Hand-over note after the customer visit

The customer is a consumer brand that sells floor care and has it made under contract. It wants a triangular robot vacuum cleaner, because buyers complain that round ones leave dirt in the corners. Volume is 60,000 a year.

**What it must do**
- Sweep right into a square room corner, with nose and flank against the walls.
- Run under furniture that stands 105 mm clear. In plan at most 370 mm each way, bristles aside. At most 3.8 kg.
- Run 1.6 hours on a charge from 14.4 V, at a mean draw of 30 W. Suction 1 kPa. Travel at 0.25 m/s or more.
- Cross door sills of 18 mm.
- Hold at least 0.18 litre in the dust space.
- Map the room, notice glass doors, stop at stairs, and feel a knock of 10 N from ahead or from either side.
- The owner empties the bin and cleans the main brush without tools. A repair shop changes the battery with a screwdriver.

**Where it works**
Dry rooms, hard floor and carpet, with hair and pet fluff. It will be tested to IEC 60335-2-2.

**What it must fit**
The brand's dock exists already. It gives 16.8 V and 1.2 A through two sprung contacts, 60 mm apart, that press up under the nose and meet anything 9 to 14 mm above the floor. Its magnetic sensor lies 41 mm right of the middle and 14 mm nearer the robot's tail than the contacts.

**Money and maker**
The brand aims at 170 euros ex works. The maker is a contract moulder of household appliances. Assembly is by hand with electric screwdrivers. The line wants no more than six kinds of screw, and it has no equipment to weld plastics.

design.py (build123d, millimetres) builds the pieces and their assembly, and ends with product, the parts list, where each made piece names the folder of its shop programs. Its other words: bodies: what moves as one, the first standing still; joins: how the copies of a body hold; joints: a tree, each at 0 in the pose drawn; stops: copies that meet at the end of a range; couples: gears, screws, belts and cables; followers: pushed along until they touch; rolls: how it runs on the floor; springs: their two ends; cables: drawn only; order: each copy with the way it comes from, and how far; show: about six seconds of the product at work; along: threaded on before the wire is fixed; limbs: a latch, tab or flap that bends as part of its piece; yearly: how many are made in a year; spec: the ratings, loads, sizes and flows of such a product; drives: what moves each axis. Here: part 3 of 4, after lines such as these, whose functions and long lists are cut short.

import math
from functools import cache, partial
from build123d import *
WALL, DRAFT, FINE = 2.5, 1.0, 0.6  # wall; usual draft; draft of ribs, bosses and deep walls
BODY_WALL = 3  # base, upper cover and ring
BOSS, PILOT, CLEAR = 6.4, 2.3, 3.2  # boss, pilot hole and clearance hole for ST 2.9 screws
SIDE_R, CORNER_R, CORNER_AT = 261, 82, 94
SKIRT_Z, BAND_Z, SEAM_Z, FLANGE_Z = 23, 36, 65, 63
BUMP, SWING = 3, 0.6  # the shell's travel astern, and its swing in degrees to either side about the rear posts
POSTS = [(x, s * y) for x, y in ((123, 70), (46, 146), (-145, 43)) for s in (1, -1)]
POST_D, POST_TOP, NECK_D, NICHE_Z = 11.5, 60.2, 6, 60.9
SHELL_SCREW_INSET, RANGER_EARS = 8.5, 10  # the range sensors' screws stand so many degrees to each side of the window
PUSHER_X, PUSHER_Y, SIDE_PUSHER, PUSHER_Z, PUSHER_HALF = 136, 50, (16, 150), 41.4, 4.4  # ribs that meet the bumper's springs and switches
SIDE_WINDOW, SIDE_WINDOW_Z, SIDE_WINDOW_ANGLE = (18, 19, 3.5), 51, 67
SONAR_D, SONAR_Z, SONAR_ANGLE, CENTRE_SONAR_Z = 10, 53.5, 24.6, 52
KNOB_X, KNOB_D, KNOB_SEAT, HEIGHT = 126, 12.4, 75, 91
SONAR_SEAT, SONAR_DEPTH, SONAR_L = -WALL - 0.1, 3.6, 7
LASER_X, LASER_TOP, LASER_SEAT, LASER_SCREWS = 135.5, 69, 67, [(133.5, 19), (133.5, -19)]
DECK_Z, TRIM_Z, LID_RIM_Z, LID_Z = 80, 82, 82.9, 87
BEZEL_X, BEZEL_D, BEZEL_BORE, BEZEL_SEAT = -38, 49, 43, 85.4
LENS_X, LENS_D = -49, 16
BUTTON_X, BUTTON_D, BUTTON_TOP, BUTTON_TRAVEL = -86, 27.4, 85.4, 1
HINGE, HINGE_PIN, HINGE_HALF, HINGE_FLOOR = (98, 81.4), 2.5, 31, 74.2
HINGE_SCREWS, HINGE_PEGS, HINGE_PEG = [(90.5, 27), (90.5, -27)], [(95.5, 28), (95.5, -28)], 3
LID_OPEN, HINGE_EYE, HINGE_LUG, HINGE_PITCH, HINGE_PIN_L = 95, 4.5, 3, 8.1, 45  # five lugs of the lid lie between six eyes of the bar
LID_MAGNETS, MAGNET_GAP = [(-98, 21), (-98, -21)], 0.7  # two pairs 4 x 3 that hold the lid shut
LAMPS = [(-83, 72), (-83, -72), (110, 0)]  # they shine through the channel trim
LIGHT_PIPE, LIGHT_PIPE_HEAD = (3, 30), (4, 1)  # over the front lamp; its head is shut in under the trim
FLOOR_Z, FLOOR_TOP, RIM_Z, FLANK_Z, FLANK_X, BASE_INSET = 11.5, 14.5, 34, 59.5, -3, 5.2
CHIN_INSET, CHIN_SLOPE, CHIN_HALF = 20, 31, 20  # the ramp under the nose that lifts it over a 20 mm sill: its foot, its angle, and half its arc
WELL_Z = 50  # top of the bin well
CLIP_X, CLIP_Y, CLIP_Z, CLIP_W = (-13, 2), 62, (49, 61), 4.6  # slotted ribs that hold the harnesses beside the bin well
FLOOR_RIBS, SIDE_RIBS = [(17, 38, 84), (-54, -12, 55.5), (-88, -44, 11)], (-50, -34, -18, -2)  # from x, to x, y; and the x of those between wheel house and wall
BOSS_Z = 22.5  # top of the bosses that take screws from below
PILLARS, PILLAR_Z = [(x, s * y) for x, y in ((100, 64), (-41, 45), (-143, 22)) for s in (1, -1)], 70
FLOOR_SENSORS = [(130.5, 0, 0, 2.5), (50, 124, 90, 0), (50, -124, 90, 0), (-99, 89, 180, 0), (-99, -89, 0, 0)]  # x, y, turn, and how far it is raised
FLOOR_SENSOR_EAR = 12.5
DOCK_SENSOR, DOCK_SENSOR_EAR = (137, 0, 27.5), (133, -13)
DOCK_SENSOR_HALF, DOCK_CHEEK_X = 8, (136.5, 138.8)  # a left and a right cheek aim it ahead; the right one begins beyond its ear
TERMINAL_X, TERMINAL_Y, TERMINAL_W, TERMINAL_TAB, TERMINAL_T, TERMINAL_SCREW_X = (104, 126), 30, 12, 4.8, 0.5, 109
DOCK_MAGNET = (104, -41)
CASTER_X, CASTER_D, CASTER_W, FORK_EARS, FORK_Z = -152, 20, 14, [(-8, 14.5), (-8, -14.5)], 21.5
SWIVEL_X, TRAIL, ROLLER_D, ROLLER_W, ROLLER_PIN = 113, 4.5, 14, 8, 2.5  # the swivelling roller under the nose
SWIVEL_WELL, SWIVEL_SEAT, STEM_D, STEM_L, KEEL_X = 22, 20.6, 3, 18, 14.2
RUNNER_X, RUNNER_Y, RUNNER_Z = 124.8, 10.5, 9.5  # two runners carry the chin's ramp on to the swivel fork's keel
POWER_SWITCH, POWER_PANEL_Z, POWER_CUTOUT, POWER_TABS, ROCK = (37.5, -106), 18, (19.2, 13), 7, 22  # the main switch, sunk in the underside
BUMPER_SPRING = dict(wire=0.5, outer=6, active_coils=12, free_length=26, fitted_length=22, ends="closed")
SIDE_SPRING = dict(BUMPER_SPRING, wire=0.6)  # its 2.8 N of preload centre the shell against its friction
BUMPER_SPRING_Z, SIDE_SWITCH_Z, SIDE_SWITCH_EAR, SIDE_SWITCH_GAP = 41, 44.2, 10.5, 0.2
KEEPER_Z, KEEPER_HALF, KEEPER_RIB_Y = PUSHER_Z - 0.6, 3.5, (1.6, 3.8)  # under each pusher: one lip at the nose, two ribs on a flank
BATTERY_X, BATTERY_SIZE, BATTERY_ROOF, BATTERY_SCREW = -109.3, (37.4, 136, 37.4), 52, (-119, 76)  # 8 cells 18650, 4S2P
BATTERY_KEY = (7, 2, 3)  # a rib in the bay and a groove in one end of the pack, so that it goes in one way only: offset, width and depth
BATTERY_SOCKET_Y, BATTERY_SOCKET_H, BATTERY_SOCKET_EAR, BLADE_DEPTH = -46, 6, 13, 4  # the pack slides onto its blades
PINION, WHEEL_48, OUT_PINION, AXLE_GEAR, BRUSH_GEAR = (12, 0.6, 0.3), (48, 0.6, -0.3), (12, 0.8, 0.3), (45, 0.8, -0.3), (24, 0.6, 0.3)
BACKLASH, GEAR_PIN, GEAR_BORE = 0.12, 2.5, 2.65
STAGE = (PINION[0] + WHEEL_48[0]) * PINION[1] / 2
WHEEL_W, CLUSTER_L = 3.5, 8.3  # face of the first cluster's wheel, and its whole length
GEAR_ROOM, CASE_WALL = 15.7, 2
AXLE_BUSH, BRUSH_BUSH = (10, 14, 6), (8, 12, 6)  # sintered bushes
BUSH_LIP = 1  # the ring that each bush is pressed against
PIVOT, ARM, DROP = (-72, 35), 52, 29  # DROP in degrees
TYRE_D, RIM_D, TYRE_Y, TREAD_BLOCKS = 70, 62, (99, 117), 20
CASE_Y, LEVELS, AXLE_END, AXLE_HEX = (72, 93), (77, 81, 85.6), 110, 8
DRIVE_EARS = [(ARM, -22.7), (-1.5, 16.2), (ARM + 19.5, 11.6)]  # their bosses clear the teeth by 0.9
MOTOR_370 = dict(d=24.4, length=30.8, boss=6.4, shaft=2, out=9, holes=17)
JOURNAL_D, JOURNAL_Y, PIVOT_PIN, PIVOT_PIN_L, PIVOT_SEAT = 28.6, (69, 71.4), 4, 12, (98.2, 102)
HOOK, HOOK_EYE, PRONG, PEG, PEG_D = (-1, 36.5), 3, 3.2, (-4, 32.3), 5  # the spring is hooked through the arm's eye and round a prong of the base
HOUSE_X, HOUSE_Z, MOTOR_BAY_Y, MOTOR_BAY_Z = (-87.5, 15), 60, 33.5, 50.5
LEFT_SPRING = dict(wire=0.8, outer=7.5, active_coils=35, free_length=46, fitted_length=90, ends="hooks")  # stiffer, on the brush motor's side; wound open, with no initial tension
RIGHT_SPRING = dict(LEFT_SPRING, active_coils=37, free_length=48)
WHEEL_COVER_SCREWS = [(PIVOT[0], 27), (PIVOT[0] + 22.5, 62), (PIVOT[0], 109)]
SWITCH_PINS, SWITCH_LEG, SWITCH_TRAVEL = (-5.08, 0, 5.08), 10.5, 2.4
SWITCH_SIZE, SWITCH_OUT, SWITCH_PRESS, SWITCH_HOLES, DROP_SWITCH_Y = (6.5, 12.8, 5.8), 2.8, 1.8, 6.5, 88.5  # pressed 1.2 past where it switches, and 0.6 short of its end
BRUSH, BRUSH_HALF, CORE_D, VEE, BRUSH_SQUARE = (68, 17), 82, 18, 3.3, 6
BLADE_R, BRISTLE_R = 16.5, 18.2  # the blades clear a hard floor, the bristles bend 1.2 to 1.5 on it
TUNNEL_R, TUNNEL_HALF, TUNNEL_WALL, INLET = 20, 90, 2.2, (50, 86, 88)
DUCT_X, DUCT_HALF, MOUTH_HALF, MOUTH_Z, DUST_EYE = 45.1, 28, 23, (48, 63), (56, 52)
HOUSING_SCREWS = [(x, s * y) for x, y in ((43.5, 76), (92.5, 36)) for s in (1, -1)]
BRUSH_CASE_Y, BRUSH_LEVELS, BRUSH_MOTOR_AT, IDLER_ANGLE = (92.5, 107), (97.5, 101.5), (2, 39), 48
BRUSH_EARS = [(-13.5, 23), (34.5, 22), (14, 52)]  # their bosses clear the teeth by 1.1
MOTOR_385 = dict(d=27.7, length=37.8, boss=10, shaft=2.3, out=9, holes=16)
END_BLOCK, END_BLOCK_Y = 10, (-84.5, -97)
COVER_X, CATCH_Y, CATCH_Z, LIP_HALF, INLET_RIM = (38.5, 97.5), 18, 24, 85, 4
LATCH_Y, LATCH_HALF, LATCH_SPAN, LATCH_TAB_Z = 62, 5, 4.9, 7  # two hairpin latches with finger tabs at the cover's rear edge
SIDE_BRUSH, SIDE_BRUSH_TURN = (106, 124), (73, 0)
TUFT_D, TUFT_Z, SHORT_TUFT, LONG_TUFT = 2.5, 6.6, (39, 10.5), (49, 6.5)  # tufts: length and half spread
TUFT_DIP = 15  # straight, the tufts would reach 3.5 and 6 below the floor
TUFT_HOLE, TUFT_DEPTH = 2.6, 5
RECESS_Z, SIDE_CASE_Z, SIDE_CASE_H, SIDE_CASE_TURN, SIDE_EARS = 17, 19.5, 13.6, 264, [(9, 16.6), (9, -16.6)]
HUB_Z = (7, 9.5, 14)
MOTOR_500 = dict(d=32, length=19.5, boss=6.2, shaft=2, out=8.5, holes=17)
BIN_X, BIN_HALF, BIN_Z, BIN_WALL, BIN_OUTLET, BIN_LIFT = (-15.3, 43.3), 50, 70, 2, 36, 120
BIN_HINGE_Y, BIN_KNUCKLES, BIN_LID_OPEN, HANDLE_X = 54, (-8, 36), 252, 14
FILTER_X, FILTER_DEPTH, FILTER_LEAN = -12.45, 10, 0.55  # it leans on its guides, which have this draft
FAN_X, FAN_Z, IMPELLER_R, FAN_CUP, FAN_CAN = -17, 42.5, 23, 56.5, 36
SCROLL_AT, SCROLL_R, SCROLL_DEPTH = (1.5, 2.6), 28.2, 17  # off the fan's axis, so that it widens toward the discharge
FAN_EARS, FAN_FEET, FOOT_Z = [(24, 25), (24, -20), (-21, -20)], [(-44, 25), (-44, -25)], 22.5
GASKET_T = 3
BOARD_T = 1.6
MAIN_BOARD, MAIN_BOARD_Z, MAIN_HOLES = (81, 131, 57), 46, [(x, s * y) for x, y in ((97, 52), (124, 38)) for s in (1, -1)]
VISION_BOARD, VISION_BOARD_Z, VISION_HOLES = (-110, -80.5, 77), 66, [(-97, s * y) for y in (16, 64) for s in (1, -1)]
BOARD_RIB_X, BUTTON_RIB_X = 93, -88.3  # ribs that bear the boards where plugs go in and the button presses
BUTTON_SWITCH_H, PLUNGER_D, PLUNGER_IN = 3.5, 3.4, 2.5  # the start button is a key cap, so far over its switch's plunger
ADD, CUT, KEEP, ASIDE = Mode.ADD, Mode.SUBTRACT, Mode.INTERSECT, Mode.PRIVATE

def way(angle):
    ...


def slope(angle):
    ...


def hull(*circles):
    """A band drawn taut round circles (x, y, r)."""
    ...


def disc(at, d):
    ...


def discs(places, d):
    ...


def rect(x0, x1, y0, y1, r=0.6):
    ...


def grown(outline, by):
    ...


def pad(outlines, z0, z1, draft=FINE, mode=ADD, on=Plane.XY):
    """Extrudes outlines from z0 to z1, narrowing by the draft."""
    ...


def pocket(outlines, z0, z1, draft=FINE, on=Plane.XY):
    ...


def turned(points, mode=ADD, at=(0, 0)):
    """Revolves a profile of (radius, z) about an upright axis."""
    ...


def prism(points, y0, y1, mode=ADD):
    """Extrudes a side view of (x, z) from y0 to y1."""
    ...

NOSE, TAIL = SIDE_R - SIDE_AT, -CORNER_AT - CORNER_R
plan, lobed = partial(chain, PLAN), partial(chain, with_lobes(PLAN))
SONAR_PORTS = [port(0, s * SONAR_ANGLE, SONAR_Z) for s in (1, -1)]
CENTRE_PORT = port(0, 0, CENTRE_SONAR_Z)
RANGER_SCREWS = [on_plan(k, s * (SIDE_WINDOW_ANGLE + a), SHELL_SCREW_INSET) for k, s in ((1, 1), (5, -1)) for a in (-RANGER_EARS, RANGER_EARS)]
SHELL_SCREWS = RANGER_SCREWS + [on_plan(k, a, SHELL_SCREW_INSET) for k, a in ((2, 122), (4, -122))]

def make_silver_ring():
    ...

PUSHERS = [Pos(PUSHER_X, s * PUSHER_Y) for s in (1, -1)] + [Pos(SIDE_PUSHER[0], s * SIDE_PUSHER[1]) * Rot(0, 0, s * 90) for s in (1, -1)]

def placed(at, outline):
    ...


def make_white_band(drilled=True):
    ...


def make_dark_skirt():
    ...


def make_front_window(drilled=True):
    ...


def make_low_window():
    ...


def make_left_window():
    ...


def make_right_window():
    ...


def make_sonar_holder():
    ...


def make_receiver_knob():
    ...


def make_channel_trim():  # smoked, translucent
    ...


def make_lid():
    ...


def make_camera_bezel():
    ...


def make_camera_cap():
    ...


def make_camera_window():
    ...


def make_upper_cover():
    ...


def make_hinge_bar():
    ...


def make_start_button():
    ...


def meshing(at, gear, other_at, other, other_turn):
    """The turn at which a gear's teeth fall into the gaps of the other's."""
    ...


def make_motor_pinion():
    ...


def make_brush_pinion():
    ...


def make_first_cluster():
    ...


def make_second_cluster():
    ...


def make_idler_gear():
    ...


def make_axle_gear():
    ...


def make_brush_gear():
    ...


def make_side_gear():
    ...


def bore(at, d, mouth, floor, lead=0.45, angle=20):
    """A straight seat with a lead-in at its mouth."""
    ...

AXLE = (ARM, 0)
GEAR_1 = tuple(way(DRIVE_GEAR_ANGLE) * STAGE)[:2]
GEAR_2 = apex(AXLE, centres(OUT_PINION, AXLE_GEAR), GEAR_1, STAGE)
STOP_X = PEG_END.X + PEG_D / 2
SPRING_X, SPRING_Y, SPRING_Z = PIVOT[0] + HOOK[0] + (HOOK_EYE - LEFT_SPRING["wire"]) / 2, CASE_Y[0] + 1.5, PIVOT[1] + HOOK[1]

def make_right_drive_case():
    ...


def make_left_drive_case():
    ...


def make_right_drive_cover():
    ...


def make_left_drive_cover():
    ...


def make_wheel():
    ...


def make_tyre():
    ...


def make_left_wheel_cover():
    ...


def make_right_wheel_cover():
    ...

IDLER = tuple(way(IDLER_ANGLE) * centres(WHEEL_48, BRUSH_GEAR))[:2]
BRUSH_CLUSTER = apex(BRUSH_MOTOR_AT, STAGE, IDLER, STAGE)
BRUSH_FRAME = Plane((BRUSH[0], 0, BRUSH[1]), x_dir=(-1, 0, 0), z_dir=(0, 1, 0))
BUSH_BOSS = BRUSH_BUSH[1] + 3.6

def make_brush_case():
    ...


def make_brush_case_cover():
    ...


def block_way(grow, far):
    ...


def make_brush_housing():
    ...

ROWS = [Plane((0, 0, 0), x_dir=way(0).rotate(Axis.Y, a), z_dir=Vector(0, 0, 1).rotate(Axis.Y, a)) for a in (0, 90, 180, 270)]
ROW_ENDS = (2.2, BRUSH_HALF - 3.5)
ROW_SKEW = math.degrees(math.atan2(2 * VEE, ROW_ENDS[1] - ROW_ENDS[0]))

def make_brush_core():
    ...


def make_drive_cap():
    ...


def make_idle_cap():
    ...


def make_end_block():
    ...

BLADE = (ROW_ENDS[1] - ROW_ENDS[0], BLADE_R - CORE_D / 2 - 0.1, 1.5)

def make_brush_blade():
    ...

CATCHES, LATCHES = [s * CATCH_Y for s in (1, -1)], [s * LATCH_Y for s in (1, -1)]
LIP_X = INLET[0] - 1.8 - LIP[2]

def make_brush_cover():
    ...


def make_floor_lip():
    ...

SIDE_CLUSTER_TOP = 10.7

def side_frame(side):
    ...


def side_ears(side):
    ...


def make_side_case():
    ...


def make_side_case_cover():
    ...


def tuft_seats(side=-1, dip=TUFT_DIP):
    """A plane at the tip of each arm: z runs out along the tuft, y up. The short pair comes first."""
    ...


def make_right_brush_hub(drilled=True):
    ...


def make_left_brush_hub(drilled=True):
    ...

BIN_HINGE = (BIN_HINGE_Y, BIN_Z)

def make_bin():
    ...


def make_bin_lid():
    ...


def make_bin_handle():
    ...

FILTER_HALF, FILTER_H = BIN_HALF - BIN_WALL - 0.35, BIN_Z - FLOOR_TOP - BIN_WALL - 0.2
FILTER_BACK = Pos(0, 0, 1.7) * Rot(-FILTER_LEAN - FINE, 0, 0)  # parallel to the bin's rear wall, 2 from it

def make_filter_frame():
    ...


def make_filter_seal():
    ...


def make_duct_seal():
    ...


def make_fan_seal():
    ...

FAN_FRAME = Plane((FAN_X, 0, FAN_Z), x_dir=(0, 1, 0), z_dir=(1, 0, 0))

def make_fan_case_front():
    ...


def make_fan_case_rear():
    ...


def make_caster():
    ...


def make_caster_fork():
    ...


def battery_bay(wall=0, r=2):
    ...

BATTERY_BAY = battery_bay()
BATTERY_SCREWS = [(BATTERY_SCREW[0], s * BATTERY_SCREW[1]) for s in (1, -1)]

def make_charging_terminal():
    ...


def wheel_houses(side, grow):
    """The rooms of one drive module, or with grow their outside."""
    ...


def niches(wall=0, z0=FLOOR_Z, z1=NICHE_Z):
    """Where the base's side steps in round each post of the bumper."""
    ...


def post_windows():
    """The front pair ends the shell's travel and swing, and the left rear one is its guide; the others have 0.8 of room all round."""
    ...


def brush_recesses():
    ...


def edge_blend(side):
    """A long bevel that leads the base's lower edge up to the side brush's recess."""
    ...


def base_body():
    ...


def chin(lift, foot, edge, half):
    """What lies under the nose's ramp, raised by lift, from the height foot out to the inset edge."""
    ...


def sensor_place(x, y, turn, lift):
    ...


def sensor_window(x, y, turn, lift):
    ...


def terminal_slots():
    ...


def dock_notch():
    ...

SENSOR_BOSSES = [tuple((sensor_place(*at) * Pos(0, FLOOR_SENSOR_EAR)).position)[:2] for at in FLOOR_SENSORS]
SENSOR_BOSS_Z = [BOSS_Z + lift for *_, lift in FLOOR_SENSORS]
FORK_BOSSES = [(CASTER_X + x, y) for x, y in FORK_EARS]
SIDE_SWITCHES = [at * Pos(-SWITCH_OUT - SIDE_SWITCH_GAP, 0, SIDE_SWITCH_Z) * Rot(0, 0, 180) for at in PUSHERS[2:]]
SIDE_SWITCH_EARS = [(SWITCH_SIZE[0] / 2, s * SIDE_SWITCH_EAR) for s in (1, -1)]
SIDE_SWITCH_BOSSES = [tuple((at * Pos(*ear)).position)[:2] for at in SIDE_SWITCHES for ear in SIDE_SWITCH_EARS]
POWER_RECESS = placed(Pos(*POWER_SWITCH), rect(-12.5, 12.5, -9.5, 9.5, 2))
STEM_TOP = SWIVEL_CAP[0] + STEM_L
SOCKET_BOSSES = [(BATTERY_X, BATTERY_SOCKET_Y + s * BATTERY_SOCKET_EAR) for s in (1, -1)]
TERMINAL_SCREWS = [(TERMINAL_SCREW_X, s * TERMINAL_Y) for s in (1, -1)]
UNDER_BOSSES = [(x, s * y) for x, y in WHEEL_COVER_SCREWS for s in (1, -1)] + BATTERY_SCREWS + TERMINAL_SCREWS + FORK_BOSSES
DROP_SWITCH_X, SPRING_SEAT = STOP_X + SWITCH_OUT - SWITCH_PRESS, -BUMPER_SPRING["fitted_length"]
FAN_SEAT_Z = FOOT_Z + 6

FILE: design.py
def make_base():
    sides, roof, tower = (1, -1), HOUSE_Z + BODY_WALL, FLANGE_Z - 0.1
    with BuildPart() as base:
        add(base_body())
        fillet(base.faces().sort_by(Axis.Z)[0].edges(), 1.5)
        with BuildPart(mode=ASIDE) as room:
            pad(lobed(BASE_INSET + BODY_WALL), RIM_Z, FLOOR_TOP)
            pocket(grown(brush_recesses(), WALL), FLOOR_TOP, SIDE_CASE_Z, DRAFT)
        add(room.part, mode=CUT)
        with BuildPart(mode=ASIDE) as flank:
            pad(plan(BASE_INSET), RIM_Z, FLANK_Z)
            pocket(plan(BASE_INSET + BODY_WALL), RIM_Z, FLANK_Z, -FINE)
            prism([(FLANK_X + 8, RIM_Z), (NOSE, RIM_Z), (NOSE, FLANK_Z), (FLANK_X, FLANK_Z)], -170, 170, CUT)
        add(flank.part)
        add(chin(BODY_WALL / way(CHIN_SLOPE).X, FLOOR_TOP - 0.5, BASE_INSET + 1.5, CHIN_HALF + 0.7))
        pocket(rect(FLOOR_SENSORS[0][0] - 4.3, FLOOR_SENSORS[0][0] + 4.3, -8.3, 8.3), sensor_place(*FLOOR_SENSORS[0]).position.Z, BOSS_Z, -DRAFT)
        # niches for the bumper's posts, houses, and pillars for the upper cover
        outside = base_body() + pad(plan(BASE_INSET), RIM_Z, tower, FINE, ASIDE)
        add([niche & outside for niche in niches(2, FLOOR_TOP, tower)])
        add([house for s in sides for house in wheel_houses(s, BODY_WALL)])
        pad(battery_bay(WALL, 6), FLOOR_TOP, BATTERY_ROOF)
        pad(discs(PILLARS, 11.2), FLOOR_TOP, PILLAR_Z)
        pad(disc((SWIVEL_X, 0), SWIVEL_WELL + 4.2), FLOOR_TOP, SWIVEL_SEAT + WALL)
        pad(disc((SWIVEL_X, 0), STEM_D + 4.4), SWIVEL_SEAT + WALL, STEM_TOP - 0.2)
        pad(grown(POWER_RECESS, 2.3), FLOOR_TOP, POWER_PANEL_Z + 2)
        # bin well, spring cradles, catch ribs, spring hooks, stops and switch pins
        ribs, low, bed = [], [], BUMPER_SPRING_Z - BUMPER_SPRING["outer"] / 2 - 0.1
        for at, reach in zip(PUSHERS, (1, 1, -1.5, -1.5)):
            low += [placed(at, rect(SPRING_SEAT - 2, -BUMP - 1, d, d * 1.6)) for d in (3.2, -3.2)] + [placed(at, rect(SPRING_SEAT - 1.9, SPRING_SEAT + 0.26, -4, 4))]
            pad(placed(at, rect(SPRING_SEAT - 1, reach, -1.1, 1.1)), FLOOR_TOP, bed)
        # keepers take each spring's end coil on both sides of its axis, and hold its preload while the shell stands off it
        pad([placed(at, rect(0.1, 1.5, -KEEPER_HALF, KEEPER_HALF, 0.3)) for at in PUSHERS[:2]], RIM_Z, KEEPER_Z)
        pad([placed(at, rect(-0.2, 3.9, *(s * y for y in KEEPER_RIB_Y))) for at in PUSHERS[2:] for s in sides], FLOOR_TOP, KEEPER_Z)
        for s in sides:
            ribs += [rect(BIN_X[0] - 2.7, BIN_X[1] - 6, s * (BIN_HALF + 0.2), s * (BIN_HALF + 2.6)), rect(BIN_X[0] - 2.4, BIN_X[0] + 0.2, s * 40, s * (BIN_HALF + 2))]
            hook_x = SPRING_X + LEFT_SPRING["fitted_length"] - LEFT_SPRING["wire"] / 2 - PRONG
            pad(rect(hook_x - 0.06, hook_x + PRONG, s * (SPRING_Y - 4), s * (SPRING_Y + 4)), roof, SPRING_Z + 4)
            pad(rect(STOP_X - 0.03, STOP_X + 8, s * (SPRING_Y + 4.5), s * (SPRING_Y + 7.6)), roof, roof + 6)
            pocket(rect(hook_x - 1, hook_x + 4, s * (SPRING_Y - 0.7), s * (SPRING_Y + 0.7), 0.3), SPRING_Z + 4, SPRING_Z - 0.5, DRAFT)
            pad(discs([(DROP_SWITCH_X + 5, s * (DROP_SWITCH_Y + d * SWITCH_HOLES / 2)) for d in sides], 1.85), roof, roof + 3, 0)
        pad(ribs, FLOOR_TOP, WELL_Z)
        pad([rect(x - 1.2, x + 1.2, s * (BIN_HALF + 1), s * (JOURNAL_Y[1] - 0.3)) for x in CLIP_X for s in sides], FLOOR_TOP, WELL_Z)
        pad([rect(x - 0.7, x + 0.7, s * (CLIP_Y - 6), s * (JOURNAL_Y[1] - 1)) for x in CLIP_X for s in sides], WELL_Z, CLIP_Z[1])
        pocket([rect(CLIP_X[0] - 3, CLIP_X[1] + 3, s * CLIP_Y - CLIP_W / 2, s * CLIP_Y + CLIP_W / 2) for s in sides], CLIP_Z[1], CLIP_Z[0])
        pad(low, FLOOR_TOP, BUMPER_SPRING_Z + 3)
        pad([rect(COVER_X[1] + 0.1, COVER_X[1] + 2, y - 6, y + 6) for y in CATCHES], FLOOR_TOP, CATCH_Z)
        pad([rect(x0, x1, s * y, s * (y + 1.8)) for s in sides for x0, x1, y in FLOOR_RIBS], FLOOR_TOP, FLOOR_TOP + 7)
        add([rib & outside for rib in pad([rect(x, x + 2, s * (TYRE_Y[1] + 4), s * 165) for s in sides for x in SIDE_RIBS], FLOOR_TOP, RIM_Z - 2, FINE, ASIDE)])
        # screw bosses
        pad(discs(UNDER_BOSSES, BOSS), FLOOR_TOP, BOSS_Z)
        for at, top in zip(SENSOR_BOSSES, SENSOR_BOSS_Z):
            pad(disc(at, BOSS), FLOOR_TOP, top)
            pocket(disc(at, PILOT + 0.1), top, top - 8.8)
        pad(discs(SIDE_SWITCH_BOSSES, BOSS + 0.8), FLOOR_TOP, SIDE_SWITCH_Z)
        pad(discs(SOCKET_BOSSES, BOSS), BATTERY_ROOF, BATTERY_ROOF + BATTERY_SOCKET_H)
        pad(discs(FAN_FEET, BOSS), FLOOR_TOP, FAN_SEAT_Z)
        pad(disc(DOCK_SENSOR_EAR, BOSS), FLOOR_TOP, DOCK_SENSOR[2])
        pad([rect(x, NOSE - BASE_INSET - 1.5, s * (DOCK_SENSOR_HALF - 0.6), s * (DOCK_SENSOR_HALF + 2)) for x, s in zip(DOCK_CHEEK_X, sides)], FLOOR_TOP, RIM_Z)
        pad([*discs(MAIN_HOLES, BOSS + 0.8), rect(BOARD_RIB_X - 0.9, BOARD_RIB_X + 0.9, -10, 10)], FLOOR_TOP, MAIN_BOARD_Z)
        pad([*discs(VISION_HOLES, BOSS), rect(BUTTON_RIB_X - 0.9, BUTTON_RIB_X + 0.9, -6, 6)], BATTERY_ROOF, VISION_BOARD_Z)
        pad(disc(DOCK_MAGNET, 9), FLOOR_TOP, FLOOR_TOP + 2.5)
        # rooms from below
        add([room for s in sides for room in wheel_houses(s, 0)], mode=CUT)
        pocket(BATTERY_BAY, FLOOR_Z, BATTERY_ROOF - WALL)
        (offset, wide, deep), end = BATTERY_KEY, -BATTERY_SIZE[1] / 2
        pad(rect(BATTERY_X + offset - wide / 2, BATTERY_X + offset + wide / 2, end - 2, end + deep - 0.7), FLOOR_Z, BATTERY_ROOF - WALL, -FINE)
        pocket(disc((SWIVEL_X, 0), SWIVEL_WELL), FLOOR_Z, SWIVEL_SEAT)
        bore((SWIVEL_X, 0), STEM_D + 0.15, STEM_TOP - 0.2, SWIVEL_SEAT, 0.3, 45)
        pocket(POWER_RECESS, FLOOR_Z, POWER_PANEL_Z, DRAFT)
        pocket(placed(Pos(*POWER_SWITCH), rect(*(s * size / 2 for size in POWER_CUTOUT for s in (-1, 1)), 0.3)), POWER_PANEL_Z, POWER_PANEL_Z + 2, 0)
        pocket(brush_recesses(), FLOOR_Z, RECESS_Z, DRAFT)
        add([chin(0, FLOOR_Z - 1, 0, CHIN_HALF), *(edge_blend(s) for s in sides)], mode=CUT)
        for y in (RUNNER_Y, -RUNNER_Y):
            prism([(RUNNER_X, FLOOR_Z), (RUNNER_X + 0.1, RUNNER_Z), (RUNNER_X + 0.7, RUNNER_Z), (NOSE - CHIN_INSET - 0.3, FLOOR_Z)], y - 1, y + 1)
        pad(disc((0, 0), 18), FLOOR_Z, RUNNER_Z, 55)  # the floor is dished where it is gated
        pocket(disc((0, 0), 14), FLOOR_TOP, RUNNER_Z + BODY_WALL, 55)
        add(niches(), mode=CUT)
        pocket(post_windows(), POST_TOP, tower, 0)
        pocket(discs(PILLARS, 7.2), FLOOR_Z, PILLAR_Z - 2.4)
        pocket(discs(PILLARS, CLEAR), PILLAR_Z - 3, PILLAR_Z, 0)
        pocket(discs(MAIN_HOLES, 4), FLOOR_Z, MAIN_BOARD_Z - 11)
        pocket(discs(SIDE_SWITCH_BOSSES, 4), FLOOR_Z, SIDE_SWITCH_Z - 11)
        # pilot holes
        pocket(discs(UNDER_BOSSES, PILOT + 0.1), FLOOR_Z, BOSS_Z)
        for places, top, bottom in ((SIDE_SWITCH_BOSSES, SIDE_SWITCH_Z, SIDE_SWITCH_Z - 9.5), (SOCKET_BOSSES, BATTERY_ROOF + BATTERY_SOCKET_H, BATTERY_ROOF - 0.8), (FAN_FEET, FAN_SEAT_Z, FLOOR_TOP), ([DOCK_SENSOR_EAR], DOCK_SENSOR[2], DOCK_SENSOR[2] - 9), (MAIN_HOLES, MAIN_BOARD_Z, MAIN_BOARD_Z - 9.5), (VISION_HOLES, VISION_BOARD_Z, BATTERY_ROOF)):
            pocket(discs(places, PILOT + 0.1), top, bottom)
        pocket(disc(DOCK_MAGNET, 6.2), FLOOR_TOP + 2.5, FLOOR_TOP - 0.5, 0)
        # openings in the floor and the roofs
        x, z = BRUSH
        openings = [rect(x - TUNNEL_R, x + TUNNEL_R, -TUNNEL_HALF, TUNNEL_HALF, 1), block_way(0, END_BLOCK_Y[1] - 5.6), rect(x - 20, x + 13, TUNNEL_HALF - 2, BRUSH_CASE_Y[1] + 4, 1), *discs(HOUSING_SCREWS, CLEAR)]
        openings += [rect(COVER_X[1] - 2.8, COVER_X[1] + 0.1, y - 4.5, y + 4.5) for y in CATCHES]
        openings += [rect(COVER_X[0] - LATCH_SPAN - 0.1, COVER_X[0] + 1.9, y - LATCH_HALF - 0.5, y + LATCH_HALF + 0.5, 0.3) for y in LATCHES]
        openings += [rect(CASTER_X - 13.5, CASTER_X + 13.5, -10.3, 10.3, 3)]
        pocket(openings, FLOOR_Z, FLOOR_TOP, 0)
        add([*terminal_slots(), *(sensor_window(*at) for at in FLOOR_SENSORS)], mode=CUT)
        for s in sides:
            pin = tuple((side_frame(s) * Pos(STAGE, 0)).position)[:2]
            pocket([disc((SIDE_BRUSH[0], s * SIDE_BRUSH[1]), BUSH_BOSS + 0.2), disc(pin, 5.9), *discs(side_ears(s), CLEAR)], RECESS_Z, SIDE_CASE_Z, 0)
            pocket([rect(PIVOT[0] - 12, PIVOT[0] + 23, s * (CASE_Y[0] - 0.05), s * (CASE_Y[0] + 4)), rect(PIVOT[0] - 12, STOP_X - 0.03, s * (CASE_Y[0] + 1), s * (CASE_Y[1] + 1))], HOUSE_Z, roof, 0)
            pocket(rect(PIVOT[0] - 4, PIVOT[0] + 10, s * (MOTOR_BAY_Y + 1.5), s * (MOTOR_BAY_Y + 10.5), 3), MOTOR_BAY_Z, MOTOR_BAY_Z + BODY_WALL, 0)  # passes the motor's plug
        pocket(rect(BATTERY_X - 2.5, BATTERY_X + 2.5, BATTERY_SOCKET_Y - 8, BATTERY_SOCKET_Y + 8), BATTERY_ROOF - WALL, BATTERY_ROOF, 0)  # the socket's blades
        add(dock_notch(), mode=CUT)
    return base.part


# ======== Bought parts, to their outer sizes
def cross_recess(top):
    pocket([rect(-1.5, 1.5, -0.35, 0.35, 0.2), rect(-0.35, 0.35, -1.5, 1.5, 0.2)], top, top - 1.4, 0)


@cache
def tapping_screw(length):
    with BuildPart() as screw:
        turned([(0, -length), (0.3, -length), (1.45, 2.3 - length), (1.45, 0), (2.75, 0), (2.75, 1.4), (1.8, 2.4), (0, 2.4)])
        cross_recess(2.4)
    return screw.part


@cache
def machine_screw(d, length):
    head, high = {3: (5.6, 2.4), 2.5: (5, 2.1)}[d]
    with BuildPart() as screw:
        turned([(0, -length), (d / 2 - 0.3, -length), (d / 2, 0.3 - length), (d / 2, 0), (head / 2, 0), (head / 2, high - 1), (head / 2 - 0.9, high), (0, high)])
        cross_recess(high)
    return screw.part


@cache
def dowel(d, length):
    with BuildPart() as pin:
        turned([(0, 0), (d / 2 - 0.3, 0), (d / 2, 0.3), (d / 2, length - 0.3), (d / 2 - 0.3, length), (0, length)])
    return pin.part


@cache
def sleeve(bore, d, length, lead=0.3):
    with BuildPart() as bush:
        turned([(bore / 2, 0), (d / 2 - lead, 0), *([(d / 2, lead), (d / 2, length - lead)] if lead else []), (d / 2 - lead, length), (bore / 2, length)])
    return bush.part


def coil(spring):
    return sleeve(spring["outer"] - 2 * spring["wire"], spring["outer"], spring["fitted_length"], 0)


def make_left_spring():
    return coil(LEFT_SPRING)


def make_right_spring():
    return coil(RIGHT_SPRING)


def make_bumper_spring():
    return coil(BUMPER_SPRING)


def make_side_spring():
    return coil(SIDE_SPRING)


def motor_case(motor, screw, encoder=False):
    """Face at z = 0, shaft toward +z, tapped holes on y."""
    r, tail = motor["d"] / 2, -motor["length"]
    with BuildPart() as case:
        turned([(0, tail), (r - 0.6, tail), (r, tail + 0.6), (r, -0.8), (r - 0.8, 0), (motor["boss"] / 2, 0), (motor["boss"] / 2, 1.7), (0, 1.7)])
        if encoder:  # Hall board with its socket
            pad(disc((0, 0), motor["d"] - 1), tail, tail - 1.4, 0)
            pad(rect(-5, 5, 7, 10.5), tail - 1.4, tail - 5, 0)
        else:
            pad([rect(s * 7.5, s * 8.1, -1.2, 1.2, 0.1) for s in (1, -1)], tail, tail - 3, 0)
        pocket(disc((0, 0), motor["shaft"] + 0.06), 1.7, tail - 2, 0)
        pocket(discs([(0, s * motor["holes"] / 2) for s in (1, -1)], screw), 0, -4, 0)
    return case.part


def motor_rotor(motor, encoder=False):
    tail = -motor["length"]
    with BuildPart() as rotor:
        pad(disc((0, 0), motor["shaft"]), tail - (2 if encoder else 0), motor["out"], 0)
        if encoder:  # magnet disc
            pad(disc((0, 0), 12), tail - 2, tail - 4.5, 0)
    return rotor.part


def tapped(d, pitch, places, z0, z1):
    return [{"male": False, "d": d, "pitch": pitch, "from": [x, y, z0], "to": [x, y, z1]} for x, y in places]


def fan_stator():
    with BuildPart() as stator:
        pad(disc((0, 0), FAN_CAN), -FAN_CUP, -SCROLL_DEPTH + 0.5, 0)
        pocket(disc((0, 0), 3.06), -SCROLL_DEPTH + 0.5, -FAN_CUP + 3, 0)
        pocket(discs([(8, 0), (-8, 0)], 3), -FAN_CUP, -FAN_CUP + 5, 0)
    return stator.part


def fan_impeller():
    back, front = -SCROLL_DEPTH + 1.5, -CASE_WALL - 1
    with BuildPart() as impeller:
        turned([(0, -FAN_CUP + 3.5), (1.5, -FAN_CUP + 3.5), (1.5, back), (IMPELLER_R, back), (IMPELLER_R, back + 1.2), (5, back + 1.2), (2.5, back + 6), (0, back + 6)])
        turned([(IMPELLER_R, back + 7.5), (IMPELLER_R, back + 8.7), (15.5, front - 2), (15.5, front), (14.3, front), (14.3, front - 3)])
        pad([hull((*tuple(way(a) * 14.5)[:2], 0.5), (*tuple(way(a - 40) * (IMPELLER_R - 0.8))[:2], 0.5)) for a in range(0, 360, 40)], back + 1, back + 8.4, 0)  # swept back from the way that the scroll widens
    return impeller.part


def switch_case(right_angle=False, ears=()):
    deep, wide, high = SWITCH_SIZE
    with BuildPart() as case:
        pad(rect(0, deep, -wide / 2, wide / 2, 0.3), 0, high, 0)
        pad([rect(deep - 1, SWITCH_LEG + 0.25 if right_angle else deep + 3, y - 0.3, y + 0.3, 0.1) for y in SWITCH_PINS], high / 2 - 0.25, high / 2 + 0.25, 0)
        if right_angle:
            pad([rect(SWITCH_LEG - 0.25, SWITCH_LEG + 0.25, y - 0.3, y + 0.3, 0.1) for y in SWITCH_PINS], 0, high / 2, 0)
        if ears:
            pad(hull(*((*at, 3) for at in ears)), 0, 1.5, 0)
        pocket(discs(ears, CLEAR) or discs([(5, s * SWITCH_HOLES / 2) for s in (1, -1)], 2), 0, high, 0)
        pocket(disc((0, high / 2), 2.5), 0, 2 + SWITCH_TRAVEL, 0, Plane.YZ)
    return case.part


def switch_plunger():
    with BuildPart() as plunger:
        pad(disc((0, SWITCH_SIZE[2] / 2), 2.4), -SWITCH_OUT, 2, 0, ADD, Plane.YZ)
    return plunger.part


def power_case():
    """The panel lies between z = 0 and 2; a springy wing at each end snaps behind it."""
    x, y = (size / 2 - 0.1 for size in POWER_CUTOUT)
    with BuildPart() as case:
        pad(rect(-10.5, 10.5, -7.5, 7.5, 1), 0, -2, 0)
        pad(rect(-x, x, -y, y, 0.3), 0, 1.4, 0)
        pad(rect(1.6 - x, x - 1.6, -y, y, 0.3), 1.4, 11, 0)
        for s in (1, -1):
            prism([(s * (x + u), z) for u, z in ((-1.7, 11), (-0.3, 11), (0.6, 2.05), (-0.1, 2.05), (-0.9, 10), (-1.7, 10))], -3, 3)
        pad([rect(s * POWER_TABS / 2 - 0.4, s * POWER_TABS / 2 + 0.4, -2.4, 2.4, 0.1) for s in (1, -1)], 11, 18, 0)  # DIN 46244 tabs 4.8 x 0.8
        pocket(rect(-7.2, 7.2, -5.1, 5.1, 0.3), -2, 3, 0)
        pocket(disc((0, -1), 1.7), -y, y, 0, Plane.XZ)
    return case.part


def power_rocker():
    with BuildPart() as rocker:
        prism([(-5.9, 1.2), (5.9, 1.2), (6.5, -1), (6.1, -4.2), (0, -3), (-6.1, -4.2), (-6.5, -1)], -5, 5)
        pad(disc((0, -1), 1.6), -6.2, 6.2, 0, ADD, Plane.XZ)
    return rocker.part


def sonar_head():
    back = -SONAR_DEPTH - SONAR_L
    with BuildPart() as head:
        pad(disc((0, 0), SONAR_D - 0.1), -SONAR_DEPTH, back, 0)
        pad(hull((0, 2.5, 1.4), (0, -2.5, 1.4)), back, back - 3, 0)  # its two pins are potted with their lead, which leaves upward
    return head.part


def tact_case():
    with BuildPart() as case:
        pad(rect(-3, 3, -3, 3, 0.3), 0, BUTTON_SWITCH_H, 0)
        pocket(disc((0, 0), PLUNGER_D + 0.1), BUTTON_SWITCH_H, 0.8, 0)
    return case.part


def tuft(length, spread):
    """Its root lies below z = 0."""
    grid = sorted(((u + v / 2, v * 0.87) for u in range(-2, 3) for v in range(-2, 3) if abs(u + v) <= 2), key=lambda p: p[0] + p[1] * 0.2)
    pitch, r = 0.46, 0.2
    lift = length * slope(TUFT_DIP) + (r - TUFT_Z) / way(TUFT_DIP).X
    with BuildPart() as bundle:
        pad(disc((0, 0), TUFT_D), -TUFT_DEPTH, 0.3, 0)
        bristles = []
        for k, (u, v) in enumerate(grid):
            root, fan = Vector(u, v) * pitch, spread * (2 * k / (len(grid) - 1) - 1)
            line = Edge.make_three_point_arc(*(root + Vector((fan - root.X) * f, (lift - root.Y) * f * f, length * f) for f in (0, 0.5, 1)))
            bristles.append(Solid.revolve(Face(Wire.make_circle(r, Plane(root, z_dir=line % 0))), math.degrees(line.length / line.radius), Axis(line.arc_center, (root - line.arc_center).cross(line % 0))))
        add(bristles)
    return bundle.part


def bristle_strip():
    length, high, thick = BLADE[0], BLADE[1] + BRISTLE_R - BLADE_R, BLADE[2]
    with BuildPart() as strip:
        pad(rect(0, length, 0, 3), -thick / 2, thick / 2, 0)
        pad([disc((x, 0), 1.3) for x in (1.2 + k * (length - 2.4) / 29 for k in range(30))], -3, -high, -3, ADD, Plane.XZ)
    return strip.part


def filter_element():
    half, pleats = FILTER_HALF - 2.6, 22
    front = [(-half + 0.6 + k * (half - 0.6) / pleats, FILTER_DEPTH - (0.5 if k % 2 else 4.5)) for k in range(2 * pleats + 1)]
    edge = [(-half, FILTER_DEPTH - 4.5), *front, (half, FILTER_DEPTH - 4.5), (half, 3), (-half, 3)]
    with BuildPart() as element:
        prism(edge, 1.95, FILTER_H - 1.95)
    return element.part


def blades(y):
    return [rect(-0.4, 0.4, y + d - 1.8, y + d + 1.8, 0.1) for d in (-5, 0, 5)]


def battery_pack():
    deep, length, high = BATTERY_SIZE
    with BuildPart() as pack:
        pad(rect(-deep / 2, deep / 2, 0, high, 9.3), -length / 2, length / 2, 0, ADD, Plane.XZ)
        pocket(blades(BATTERY_SOCKET_Y), high, high - BLADE_DEPTH, 0)
        offset, wide, groove = BATTERY_KEY
        pocket(rect(offset - wide / 2 - 0.9, offset + wide / 2 + 0.9, -length / 2 - 1, groove - length / 2), 0, high, 0)
    return pack.part


def battery_socket():
    ears, top = [(0, s * BATTERY_SOCKET_EAR) for s in (1, -1)], BATTERY_SOCKET_H
    with BuildPart() as socket:
        pad(rect(-4, 4, -9, 9), 0, top, 0)
        pad(hull(*((*at, 4) for at in ears)), top, top + 2, 0)
        pad(blades(0), 0, FLOOR_Z + BATTERY_SIZE[2] - BLADE_DEPTH + 0.3 - BATTERY_ROOF, 0)
        pocket(discs(ears, CLEAR), top, top + 2, 0)
    return socket.part


def floor_sensor():
    top = BOSS_Z - FLOOR_TOP
    with BuildPart() as sensor:
        pad(rect(-4, 4, -8, 8), 0, top, 0)
        pad(rect(-3, 3, -6.5, 6.5, 1), 0, -2, 0)
        pad(hull((0, -4, 4), (0, FLOOR_SENSOR_EAR, 4)), top, top + 2, 0)
        pocket(discs([(0, 3.2), (0, -3.2)], 4), -2, -1, 0)
        pocket(disc((0, FLOOR_SENSOR_EAR), CLEAR), top, top + 2, 0)
    return sensor.part


def dock_sensor():
    ear = (DOCK_SENSOR_EAR[0] - DOCK_SENSOR[0], DOCK_SENSOR_EAR[1])
    with BuildPart() as sensor:
        pad(rect(-4, 4, -DOCK_SENSOR_HALF, DOCK_SENSOR_HALF), 0, 6.5, 0)
        pad(hull((*ear, 3.4), (-1, -6, 3)), 0, 2, 0)
        pad(discs([(4, 3.2), (-4, 3.2)], 4.6), 4, 5.5, 10, ADD, Plane.YZ)
        pocket(disc(ear, CLEAR), 0, 2, 0)
    return sensor.part


def range_sensor():
    """Its origin is the middle between its two screws, under the band's flange; x looks out."""
    half = (CORNER_R - SHELL_SCREW_INSET) * way(RANGER_EARS).Y
    with BuildPart() as sensor:
        pad(hull((0, half, 3.4), (0, -half, 3.4)), 0, -1.6, 0)
        pad(rect(-4, 4.5, -9, 9), -1.6, -18, 0)
        pad(discs([(4.5, -12), (-4.5, -12)], 7), 4.5, 6, 10, ADD, Plane.YZ)
        pocket(discs([(0, half), (0, -half)], CLEAR), 0, -2, 0)
    return sensor.part


def laser_sensor():
    ears, seat = [(x - LASER_X, y) for x, y in LASER_SCREWS], LASER_SEAT - LASER_TOP
    with BuildPart() as sensor:
        pad(hull(*((*at, 3.4) for at in ears)), seat, seat - 2, 0)
        pad(rect(-6, 7, -15, 15), 0, -9.5, 0)
        pad(discs([(9, -4.8), (-9, -4.8)], 6.5), 7, 9, 5, ADD, Plane.YZ)
        pocket(discs(ears, CLEAR), seat, seat - 2, 0)
    return sensor.part


def camera_module():
    top = BEZEL_SEAT - 2.4 - VISION_BOARD_Z - BOARD_T
    with BuildPart() as camera:
        pad(rect(-7, 7, -7, 7), 0, 7, 0)
        turned([(0, 7), (6, 7), (6, top - 3), (7, top - 3), (7, top), (4, top), (3, top - 0.8), (0, top - 0.3)])
    return camera.part


def round_sensor(*steps):
    """A stack of (diameter, from, to)."""
    with BuildPart() as sensor:
        for d, z0, z1 in steps:
            pad(disc((0, 0), d), z0, z1, 0)
    return sensor.part


def hall_sensor():
    with BuildPart() as sensor:
        pad(rect(-5, 5, -6, 6), 0, 1.2, 0)
        pad(rect(-2, 3, -4, 4), 1.2, 5, 0)
    return sensor.part


# ======== Places
SIDES = {"left": 1, "right": -1}
FLIP = Rot(180, 0, 0)
MODULE = Plane((PIVOT[0], 0, PIVOT[1]), x_dir=(1, 0, 0), z_dir=(0, -1, 0)).location


def outboard(side, at, y, turn=0):
    """A place in a drive module, its z pointing away from the robot's middle."""
    return Plane((PIVOT[0] + at[0], side * y, PIVOT[1] + at[1]), x_dir=(way(turn).X, 0, way(turn).Y), z_dir=(0, side, 0)).location


def in_gearbox(at, y, turn=0):
    return BRUSH_FRAME.location * Pos(*at, y) * Rot(0, 0, turn)


def in_corner(side, x, z, turn=0):
    return side_frame(side) * Pos(x, 0, z) * Rot(0, 0, turn)


def train(first_turn, *meshes):
    """The turn of each shaft, from the output back to the motor: (place, its gear, the place and gear that it drives)."""
    turns = [first_turn]
    for mesh in meshes:
        turns.append(meshing(*mesh, turns[-1]))
    return turns


DRIVE_TURNS = train(0, (GEAR_2, OUT_PINION, AXLE, AXLE_GEAR), (GEAR_1, PINION, GEAR_2, WHEEL_48), ((0, 0), PINION, GEAR_1, WHEEL_48))
BRUSH_TURNS = train(45, (IDLER, WHEEL_48, (0, 0), BRUSH_GEAR), (BRUSH_CLUSTER, PINION, IDLER, WHEEL_48), (BRUSH_MOTOR_AT, PINION, BRUSH_CLUSTER, WHEEL_48))
SIDE_TURNS = {s: train(turn - s * SIDE_CASE_TURN, ((STAGE, 0), PINION, (0, 0), WHEEL_48), ((2 * STAGE, 0), PINION, (STAGE, 0), WHEEL_48)) for s, turn in zip((1, -1), SIDE_BRUSH_TURN)}
HUBS = {s: Pos(SIDE_BRUSH[0], s * SIDE_BRUSH[1]) * Rot(0, 0, turn) for s, turn in zip((1, -1), SIDE_BRUSH_TURN)}
ROLLER = Pos(BRUSH[0], 0, BRUSH[1]) * Rot(0, BRUSH_TURNS[0], 0)
STRIPS = [[ROLLER * row.location * Plane((-VEE, s * ROW_ENDS[0], CORE_D / 2 + 0.1), x_dir=way(s * (90 - ROW_SKEW)), z_dir=way(s * (90 - ROW_SKEW) - 90)).location for s in (1, -1)] for row in ROWS]
FILTER = Pos(FILTER_X, 0, FLOOR_TOP + BIN_WALL + 0.1) * Rot(0, FILTER_LEAN, 0) * Plane.YZ.location
SIDE_MOTOR_Z = SIDE_CASE_H + CASE_WALL
BUMPER_SWITCH_X = PUSHER_X - BUMP - 0.15 - SWITCH_OUT + SWITCH_PRESS
SWITCHES = [Pos(DROP_SWITCH_X, s * DROP_SWITCH_Y, HOUSE_Z + BODY_WALL) for s in (1, -1)] + [Pos(BUMPER_SWITCH_X, s * PUSHER_Y, MAIN_BOARD_Z + BOARD_T) * Rot(0, 0, 180) for s in (1, -1)]
RANGERS = [Pos((Vector(*a) + Vector(*b)) / 2 + Vector(0, 0, FLANGE_Z)) * Rot(0, 0, s * SIDE_WINDOW_ANGLE) for a, b, s in zip(RANGER_SCREWS[::2], RANGER_SCREWS[1::2], (1, -1))]
PORTS = [at.location for at in (*SONAR_PORTS, CENTRE_PORT)]


def down(places, z):
    return [Pos(*at, z) for at in places]


def up(places, z):
    return [Pos(*at, z) * FLIP for at in places]

# Thread-forming screws by where they go: (length, places)
SCREWS = {
    "posts": (13, up(POSTS, POST_TOP - 2.6)),
    "range sensors": (9.5, up(RANGER_SCREWS, FLANGE_Z - 1.6)),
    "ring": (9.5, up(SHELL_SCREWS[len(RANGER_SCREWS):], FLANGE_Z)),
    "laser": (9.5, up(LASER_SCREWS, LASER_SEAT - 2)),
    "upper cover": (9.5, up(PILLARS, PILLAR_Z - 2.4)),
    "hinge": (9.5, up(HINGE_SCREWS, HINGE_FLOOR - BODY_WALL)),
    **{f"{n} drive": (9.5, [outboard(s, at, CASE_Y[1] + CASE_WALL) for at in DRIVE_EARS]) for n, s in SIDES.items()},
    **{f"{n} wheel": (9.5, [outboard(s, AXLE, AXLE_END + 2.4)]) for n, s in SIDES.items()},
    "wheel covers": (9.5, up([(x, s * y) for x, y in WHEEL_COVER_SCREWS for s in (1, -1)], FLOOR_Z - 2)),
    "brush gearbox": (9.5, [in_gearbox(at, BRUSH_CASE_Y[1] + CASE_WALL) for at in BRUSH_EARS]),
    "brush drive": (8, [in_gearbox(at, BRUSH_CASE_Y[0] - 2.2) * FLIP for at in BRUSH_EARS[:2]]),
    "brush housing": (9.5, up(HOUSING_SCREWS, FLOOR_Z)),
    **{f"{n} side gearbox": (8, down(side_ears(s), SIDE_CASE_Z + SIDE_MOTOR_Z)) for n, s in SIDES.items()},
    "side drives": (9.5, up(side_ears(1) + side_ears(-1), RECESS_Z)),
    "side brushes": (9.5, up([(SIDE_BRUSH[0], s * SIDE_BRUSH[1]) for s in (1, -1)], HUB_Z[0])),
    "fan case": (9.5, [FAN_FRAME.location * at for at in up(FAN_EARS, -SCROLL_DEPTH - CASE_WALL)]),
    "fan feet": (9.5, down(FAN_FEET, FAN_SEAT_Z + 2.36)),
    "floor sensors": (9.5, [Pos(*at, z + 2) for at, z in zip(SENSOR_BOSSES, SENSOR_BOSS_Z)] + down([DOCK_SENSOR_EAR], DOCK_SENSOR[2] + 2)),
    "side switches": (9.5, down(SIDE_SWITCH_BOSSES, SIDE_SWITCH_Z + 1.5)),
    "fork": (9.5, up(FORK_BOSSES, FLOOR_Z - 2)),
    "battery socket": (8, down(SOCKET_BOSSES, BATTERY_ROOF + BATTERY_SOCKET_H + 2)),
    "terminals": (8, up(TERMINAL_SCREWS, FLOOR_Z - TERMINAL_T)),
    "main board": (9.5, down(MAIN_HOLES, MAIN_BOARD_Z + BOARD_T)),
    "vision board": (9.5, down(VISION_HOLES, VISION_BOARD_Z + BOARD_T)),
    "battery": (9.5, up(BATTERY_SCREWS, FLOOR_Z - 2)),
}
SCREW_NAMES = {8: "Short screw", 9.5: "Screw", 13: "Long screw"}


def screws_of(length):
    return [(group, at) for group, (size, places) in SCREWS.items() if size == length for at in places]


def screws(*groups):
    """The names of these groups' copies."""
    return [f"{name}-{k + 1}" for length, name in SCREW_NAMES.items() for k, (group, _) in enumerate(screws_of(length)) if group in groups]


def across(motor):
    return [(0, s * motor["holes"] / 2) for s in (1, -1)]


if __name__ == "__main__":
    both = (1, -1)
    pinion, first, second, axle, side_gear = make_motor_pinion(), make_first_cluster(), make_second_cluster(), make_axle_gear(), make_side_gear()
    wheel, tyre, side_case, side_cover, blade, strip = make_wheel(), make_tyre(), make_side_case(), make_side_case_cover(), make_brush_blade(), bristle_strip()
    holder, terminal = make_sonar_holder(), make_charging_terminal()
    wheel_motor, wheel_rotor, side_motor, side_rotor = motor_case(MOTOR_370, 3, True), motor_rotor(MOTOR_370, True), motor_case(MOTOR_500, 2.5), motor_rotor(MOTOR_500)
    short_tuft, long_tuft, switch, plunger, cliff, ranger = tuft(*SHORT_TUFT), tuft(*LONG_TUFT), switch_case(), switch_plunger(), floor_sensor(), range_sensor()
    board_switch, side_switch = switch_case(right_angle=True), switch_case(ears=SIDE_SWITCH_EARS)
    sonar, dust_eye = sonar_head(), round_sensor((4.9, -2, 0), (8, 0, 4))
    assembly = Compound(children=[
        Location() * make_base(),  # Base-1
        Location() * make_upper_cover(),  # Upper cover-1
        Location() * make_channel_trim(),  # Channel trim-1
        Location() * make_silver_ring(),  # Silver ring-1
        Location() * make_white_band(),  # White band-1
        Location() * make_dark_skirt(),  # Dark skirt-1
        Location() * make_front_window(),  # Front window-1
        Location() * make_low_window(),  # Low window-1
        Location() * make_left_window(),  # Left window-1
        Location() * make_right_window(),  # Right window-1
        *[at * holder for at in PORTS],  # Sonar holder
        *[at * sonar for at in PORTS[:2]],  # Sonar receiver
        PORTS[2] * sonar,  # Sonar transmitter-1
        *[at * ranger for at in RANGERS],  # Range sensor
        Pos(LASER_X, 0, LASER_TOP) * laser_sensor(),  # Laser sensor-1
        Pos(KNOB_X, 0) * make_receiver_knob(),  # Receiver knob-1
        Pos(KNOB_X, 0, KNOB_SEAT - 1.5) * round_sensor((4.9, 0, 9.5), (8, -2, 0)),  # Beacon receiver-1
        *[at * Pos(SPRING_SEAT - 0.02, 0, BUMPER_SPRING_Z) * Rot(0, 90, 0) * make_bumper_spring() for at in PUSHERS[:2]],  # Bumper spring
        *[at * Pos(SPRING_SEAT - 0.02, 0, BUMPER_SPRING_Z) * Rot(0, 90, 0) * make_side_spring() for at in PUSHERS[2:]],  # Side spring
        Location() * make_lid(),  # Lid-1
        Pos(BEZEL_X, 0, BEZEL_SEAT) * make_camera_bezel(),  # Camera bezel-1
        Pos(BEZEL_X, 0, BEZEL_SEAT) * make_camera_cap(),  # Camera cap-1
        Pos(LENS_X, 0, BEZEL_SEAT) * make_camera_window(),  # Camera window-1
        Location() * make_hinge_bar(),  # Hinge bar-1
        Pos(HINGE[0], HINGE_PIN_L / 2, HINGE[1]) * Rot(90, 0, 0) * dowel(HINGE_PIN, HINGE_PIN_L),  # Hinge pin-1
        *[Pos(*at, z) * dowel(4, 3) for z in (DECK_Z + MAGNET_GAP, DECK_Z - 3) for at in LID_MAGNETS],  # Lid magnet
        Pos(*LAMPS[2], DECK_Z - 0.15) * round_sensor(*((d, -length, 0) for d, length in (LIGHT_PIPE, LIGHT_PIPE_HEAD))),  # Light pipe-1
        Pos(BUTTON_X, 0) * make_start_button(),  # Start button-1
        MODULE * make_left_drive_case(),  # Left drive case-1
        MODULE * make_right_drive_case(),  # Right drive case-1
        MODULE * make_left_drive_cover(),  # Left drive cover-1
        MODULE * make_right_drive_cover(),  # Right drive cover-1
        *[outboard(s, (0, 0), CASE_Y[0]) * Rot(0, 0, 90 + s * 90) * wheel_motor for s in both],  # Wheel motor
        *[outboard(s, (0, 0), CASE_Y[0]) * wheel_rotor for s in both],  # Wheel rotor
        *[outboard(s, (0, 0), LEVELS[0] - 0.3, DRIVE_TURNS[3]) * pinion for s in both],  # Motor pinion
        *[in_corner(s, 2 * STAGE, SIDE_CLUSTER_TOP - WHEEL_W - 0.3, SIDE_TURNS[s][2]) * pinion for s in both],  # Motor pinion
        *[outboard(s, GEAR_1, LEVELS[0], DRIVE_TURNS[2]) * first for s in both],  # First cluster
        *[in_corner(s, STAGE, SIDE_CLUSTER_TOP, SIDE_TURNS[s][1]) * FLIP * first for s in both],  # First cluster
        in_gearbox(BRUSH_CLUSTER, BRUSH_LEVELS[0], BRUSH_TURNS[2]) * first,  # First cluster-5
        *[outboard(s, GEAR_2, LEVELS[1], DRIVE_TURNS[1]) * second for s in both],  # Second cluster
        *[outboard(s, AXLE, 0) * axle for s in both],  # Axle gear
        *[outboard(s, at, CASE_Y[0] + 1.4) * dowel(GEAR_PIN, 22) for s in both for at in (GEAR_1, GEAR_2)],  # Drive pin
        *[outboard(s, AXLE, y) * sleeve(*AXLE_BUSH) for s in both for y in (CASE_Y[0] + 1.5, CASE_Y[1])],  # Axle bush
        *[outboard(s, (0, 0), PIVOT_SEAT[1] - 0.3 - PIVOT_PIN_L) * dowel(PIVOT_PIN, PIVOT_PIN_L) for s in both],  # Pivot shaft
        *[outboard(s, AXLE, 0) * wheel for s in both],  # Wheel
        *[outboard(s, AXLE, 0) * tyre for s in both],  # Tyre
        Location() * make_left_wheel_cover(),  # Left wheel cover-1
        Location() * make_right_wheel_cover(),  # Right wheel cover-1
        Pos(SPRING_X, SPRING_Y, SPRING_Z) * Rot(0, 90, 0) * make_left_spring(),  # Left spring-1
        Pos(SPRING_X, -SPRING_Y, SPRING_Z) * Rot(0, 90, 0) * make_right_spring(),  # Right spring-1
        *[at * switch for at in SWITCHES[:2]],  # Limit switch
        *[at * plunger for at in SWITCHES[:2]],  # Switch plunger
        *[at * board_switch for at in SWITCHES[2:]],  # Bumper switch
        *[at * plunger for at in SWITCHES[2:]],  # Bumper plunger
        *[at * side_switch for at in SIDE_SWITCHES],  # Side switch
        *[at * plunger for at in SIDE_SWITCHES],  # Side plunger
        Pos(*POWER_SWITCH, POWER_PANEL_Z) * power_case(),  # Power switch-1
        Pos(*POWER_SWITCH, POWER_PANEL_Z - 1) * Rot(0, -ROCK / 2, 0) * Pos(0, 0, 1) * power_rocker(),  # Power rocker-1
        Location() * make_brush_housing(),  # Brush housing-1
        *[Pos(DUST_EYE[0], s * (DUCT_HALF + TUNNEL_WALL - 0.35), DUST_EYE[1]) * Rot(-s * 90, 0, 0) * dust_eye for s in both],  # Dust eye
        Plane.YZ.offset(DUCT_X - GASKET_T).location * make_duct_seal(),  # Duct seal-1
        BRUSH_FRAME.location * make_brush_case(),  # Brush case-1
        BRUSH_FRAME.location * make_brush_case_cover(),  # Brush case cover-1
        in_gearbox(BRUSH_MOTOR_AT, BRUSH_CASE_Y[0]) * motor_case(MOTOR_385, 2.5),  # Brush motor-1
        in_gearbox(BRUSH_MOTOR_AT, BRUSH_CASE_Y[0]) * motor_rotor(MOTOR_385),  # Brush rotor-1
        in_gearbox(BRUSH_MOTOR_AT, BRUSH_LEVELS[0] - 0.3, BRUSH_TURNS[3]) * make_brush_pinion(),  # Brush pinion-1
        in_gearbox(IDLER, BRUSH_LEVELS[1], BRUSH_TURNS[1]) * make_idler_gear(),  # Idler gear-1
        in_gearbox((0, 0), 0, BRUSH_TURNS[0]) * make_brush_gear(),  # Brush gear-1
        *[in_corner(s, STAGE, -0.8) * dowel(GEAR_PIN, 14) for s in both],  # Gear pin
        *[in_gearbox(at, BRUSH_CASE_Y[0] + 1.4) * dowel(GEAR_PIN, 14) for at in (BRUSH_CLUSTER, IDLER)],  # Gear pin
        *[in_corner(s, 0, CASE_WALL - BRUSH_BUSH[2]) * sleeve(*BRUSH_BUSH) for s in both],  # Brush bush
        in_gearbox((0, 0), BRUSH_CASE_Y[0] - 2 + BUSH_LIP) * sleeve(*BRUSH_BUSH),  # Brush bush-3
        ROLLER * make_brush_core(),  # Brush core-1
        in_gearbox((0, 0), BRUSH_HALF, BRUSH_TURNS[0]) * make_drive_cap(),  # Drive cap-1
        in_gearbox((0, 0), -BRUSH_HALF) * FLIP * make_idle_cap(),  # Idle cap-1
        in_gearbox((0, 0), 5 - BRUSH_HALF) * FLIP * dowel(3, 14),  # Brush pin-1
        in_gearbox((0, 0), END_BLOCK_Y[0]) * FLIP * make_end_block(),  # End block-1
        *[at * strip for row in STRIPS[::2] for at in row],  # Bristle strip
        *[at * blade for row in STRIPS[1::2] for at in row],  # Brush blade
        Location() * make_brush_cover(),  # Brush cover-1
        Plane.YZ.offset(LIP_X).location * Pos(0, 1) * make_floor_lip(),  # Floor lip-1
        *[side_frame(s) * side_case for s in both],  # Side case
        *[side_frame(s) * side_cover for s in both],  # Side case cover
        *[in_corner(s, 2 * STAGE, SIDE_MOTOR_Z, 90) * FLIP * side_motor for s in both],  # Side motor
        *[in_corner(s, 2 * STAGE, SIDE_MOTOR_Z) * FLIP * side_rotor for s in both],  # Side rotor
        *[in_corner(s, 0, 0, SIDE_TURNS[s][0]) * side_gear for s in both],  # Side gear
        HUBS[1] * make_left_brush_hub(),  # Left brush hub-1
        HUBS[-1] * make_right_brush_hub(),  # Right brush hub-1
        *[HUBS[s] * at.location * short_tuft for s in both for at in tuft_seats(s)[:2]],  # Short tuft
        *[HUBS[s] * at.location * long_tuft for s in both for at in tuft_seats(s)[2:]],  # Long tuft
        Location() * make_bin(),  # Bin-1
        Location() * make_bin_lid(),  # Bin lid-1
        Plane((HANDLE_X, 0, BIN_Z + 2), x_dir=(0, 1, 0), z_dir=(1, 0, 0)).location * make_bin_handle(),  # Bin handle-1
        Pos(BIN_KNUCKLES[0] - 0.5, *BIN_HINGE) * Rot(0, 90, 0) * dowel(2, 45),  # Bin pin-1
        FILTER * make_filter_frame(),  # Filter frame-1
        FILTER * filter_element(),  # Filter-1
        FILTER * FILTER_BACK * Pos(0, 0, -GASKET_T) * make_filter_seal(),  # Filter seal-1
        FAN_FRAME.location * make_fan_case_front(),  # Fan case front-1
        FAN_FRAME.location * make_fan_case_rear(),  # Fan case rear-1
        FAN_FRAME.location * fan_stator(),  # Fan motor-1
        FAN_FRAME.location * fan_impeller(),  # Fan impeller-1
        FAN_FRAME.location * make_fan_seal(),  # Fan seal-1
        Pos(CASTER_X, 0) * make_caster_fork(),  # Caster fork-1
        Pos(CASTER_X, 0, CASTER_D / 2) * Rot(90, 0, 0) * make_caster(),  # Caster-1
        Pos(CASTER_X, 10, CASTER_D / 2) * Rot(90, 0, 0) * dowel(3, 20),  # Caster shaft-1
        Pos(CASTER_X, 1, CASTER_D / 2 + 5.65) * Rot(-90, 0, 0) * round_sensor((4, 0, 3)),  # Caster magnet-1
        Pos(CASTER_X, 0, FORK_Z + 2) * hall_sensor(),  # Caster sensor-1
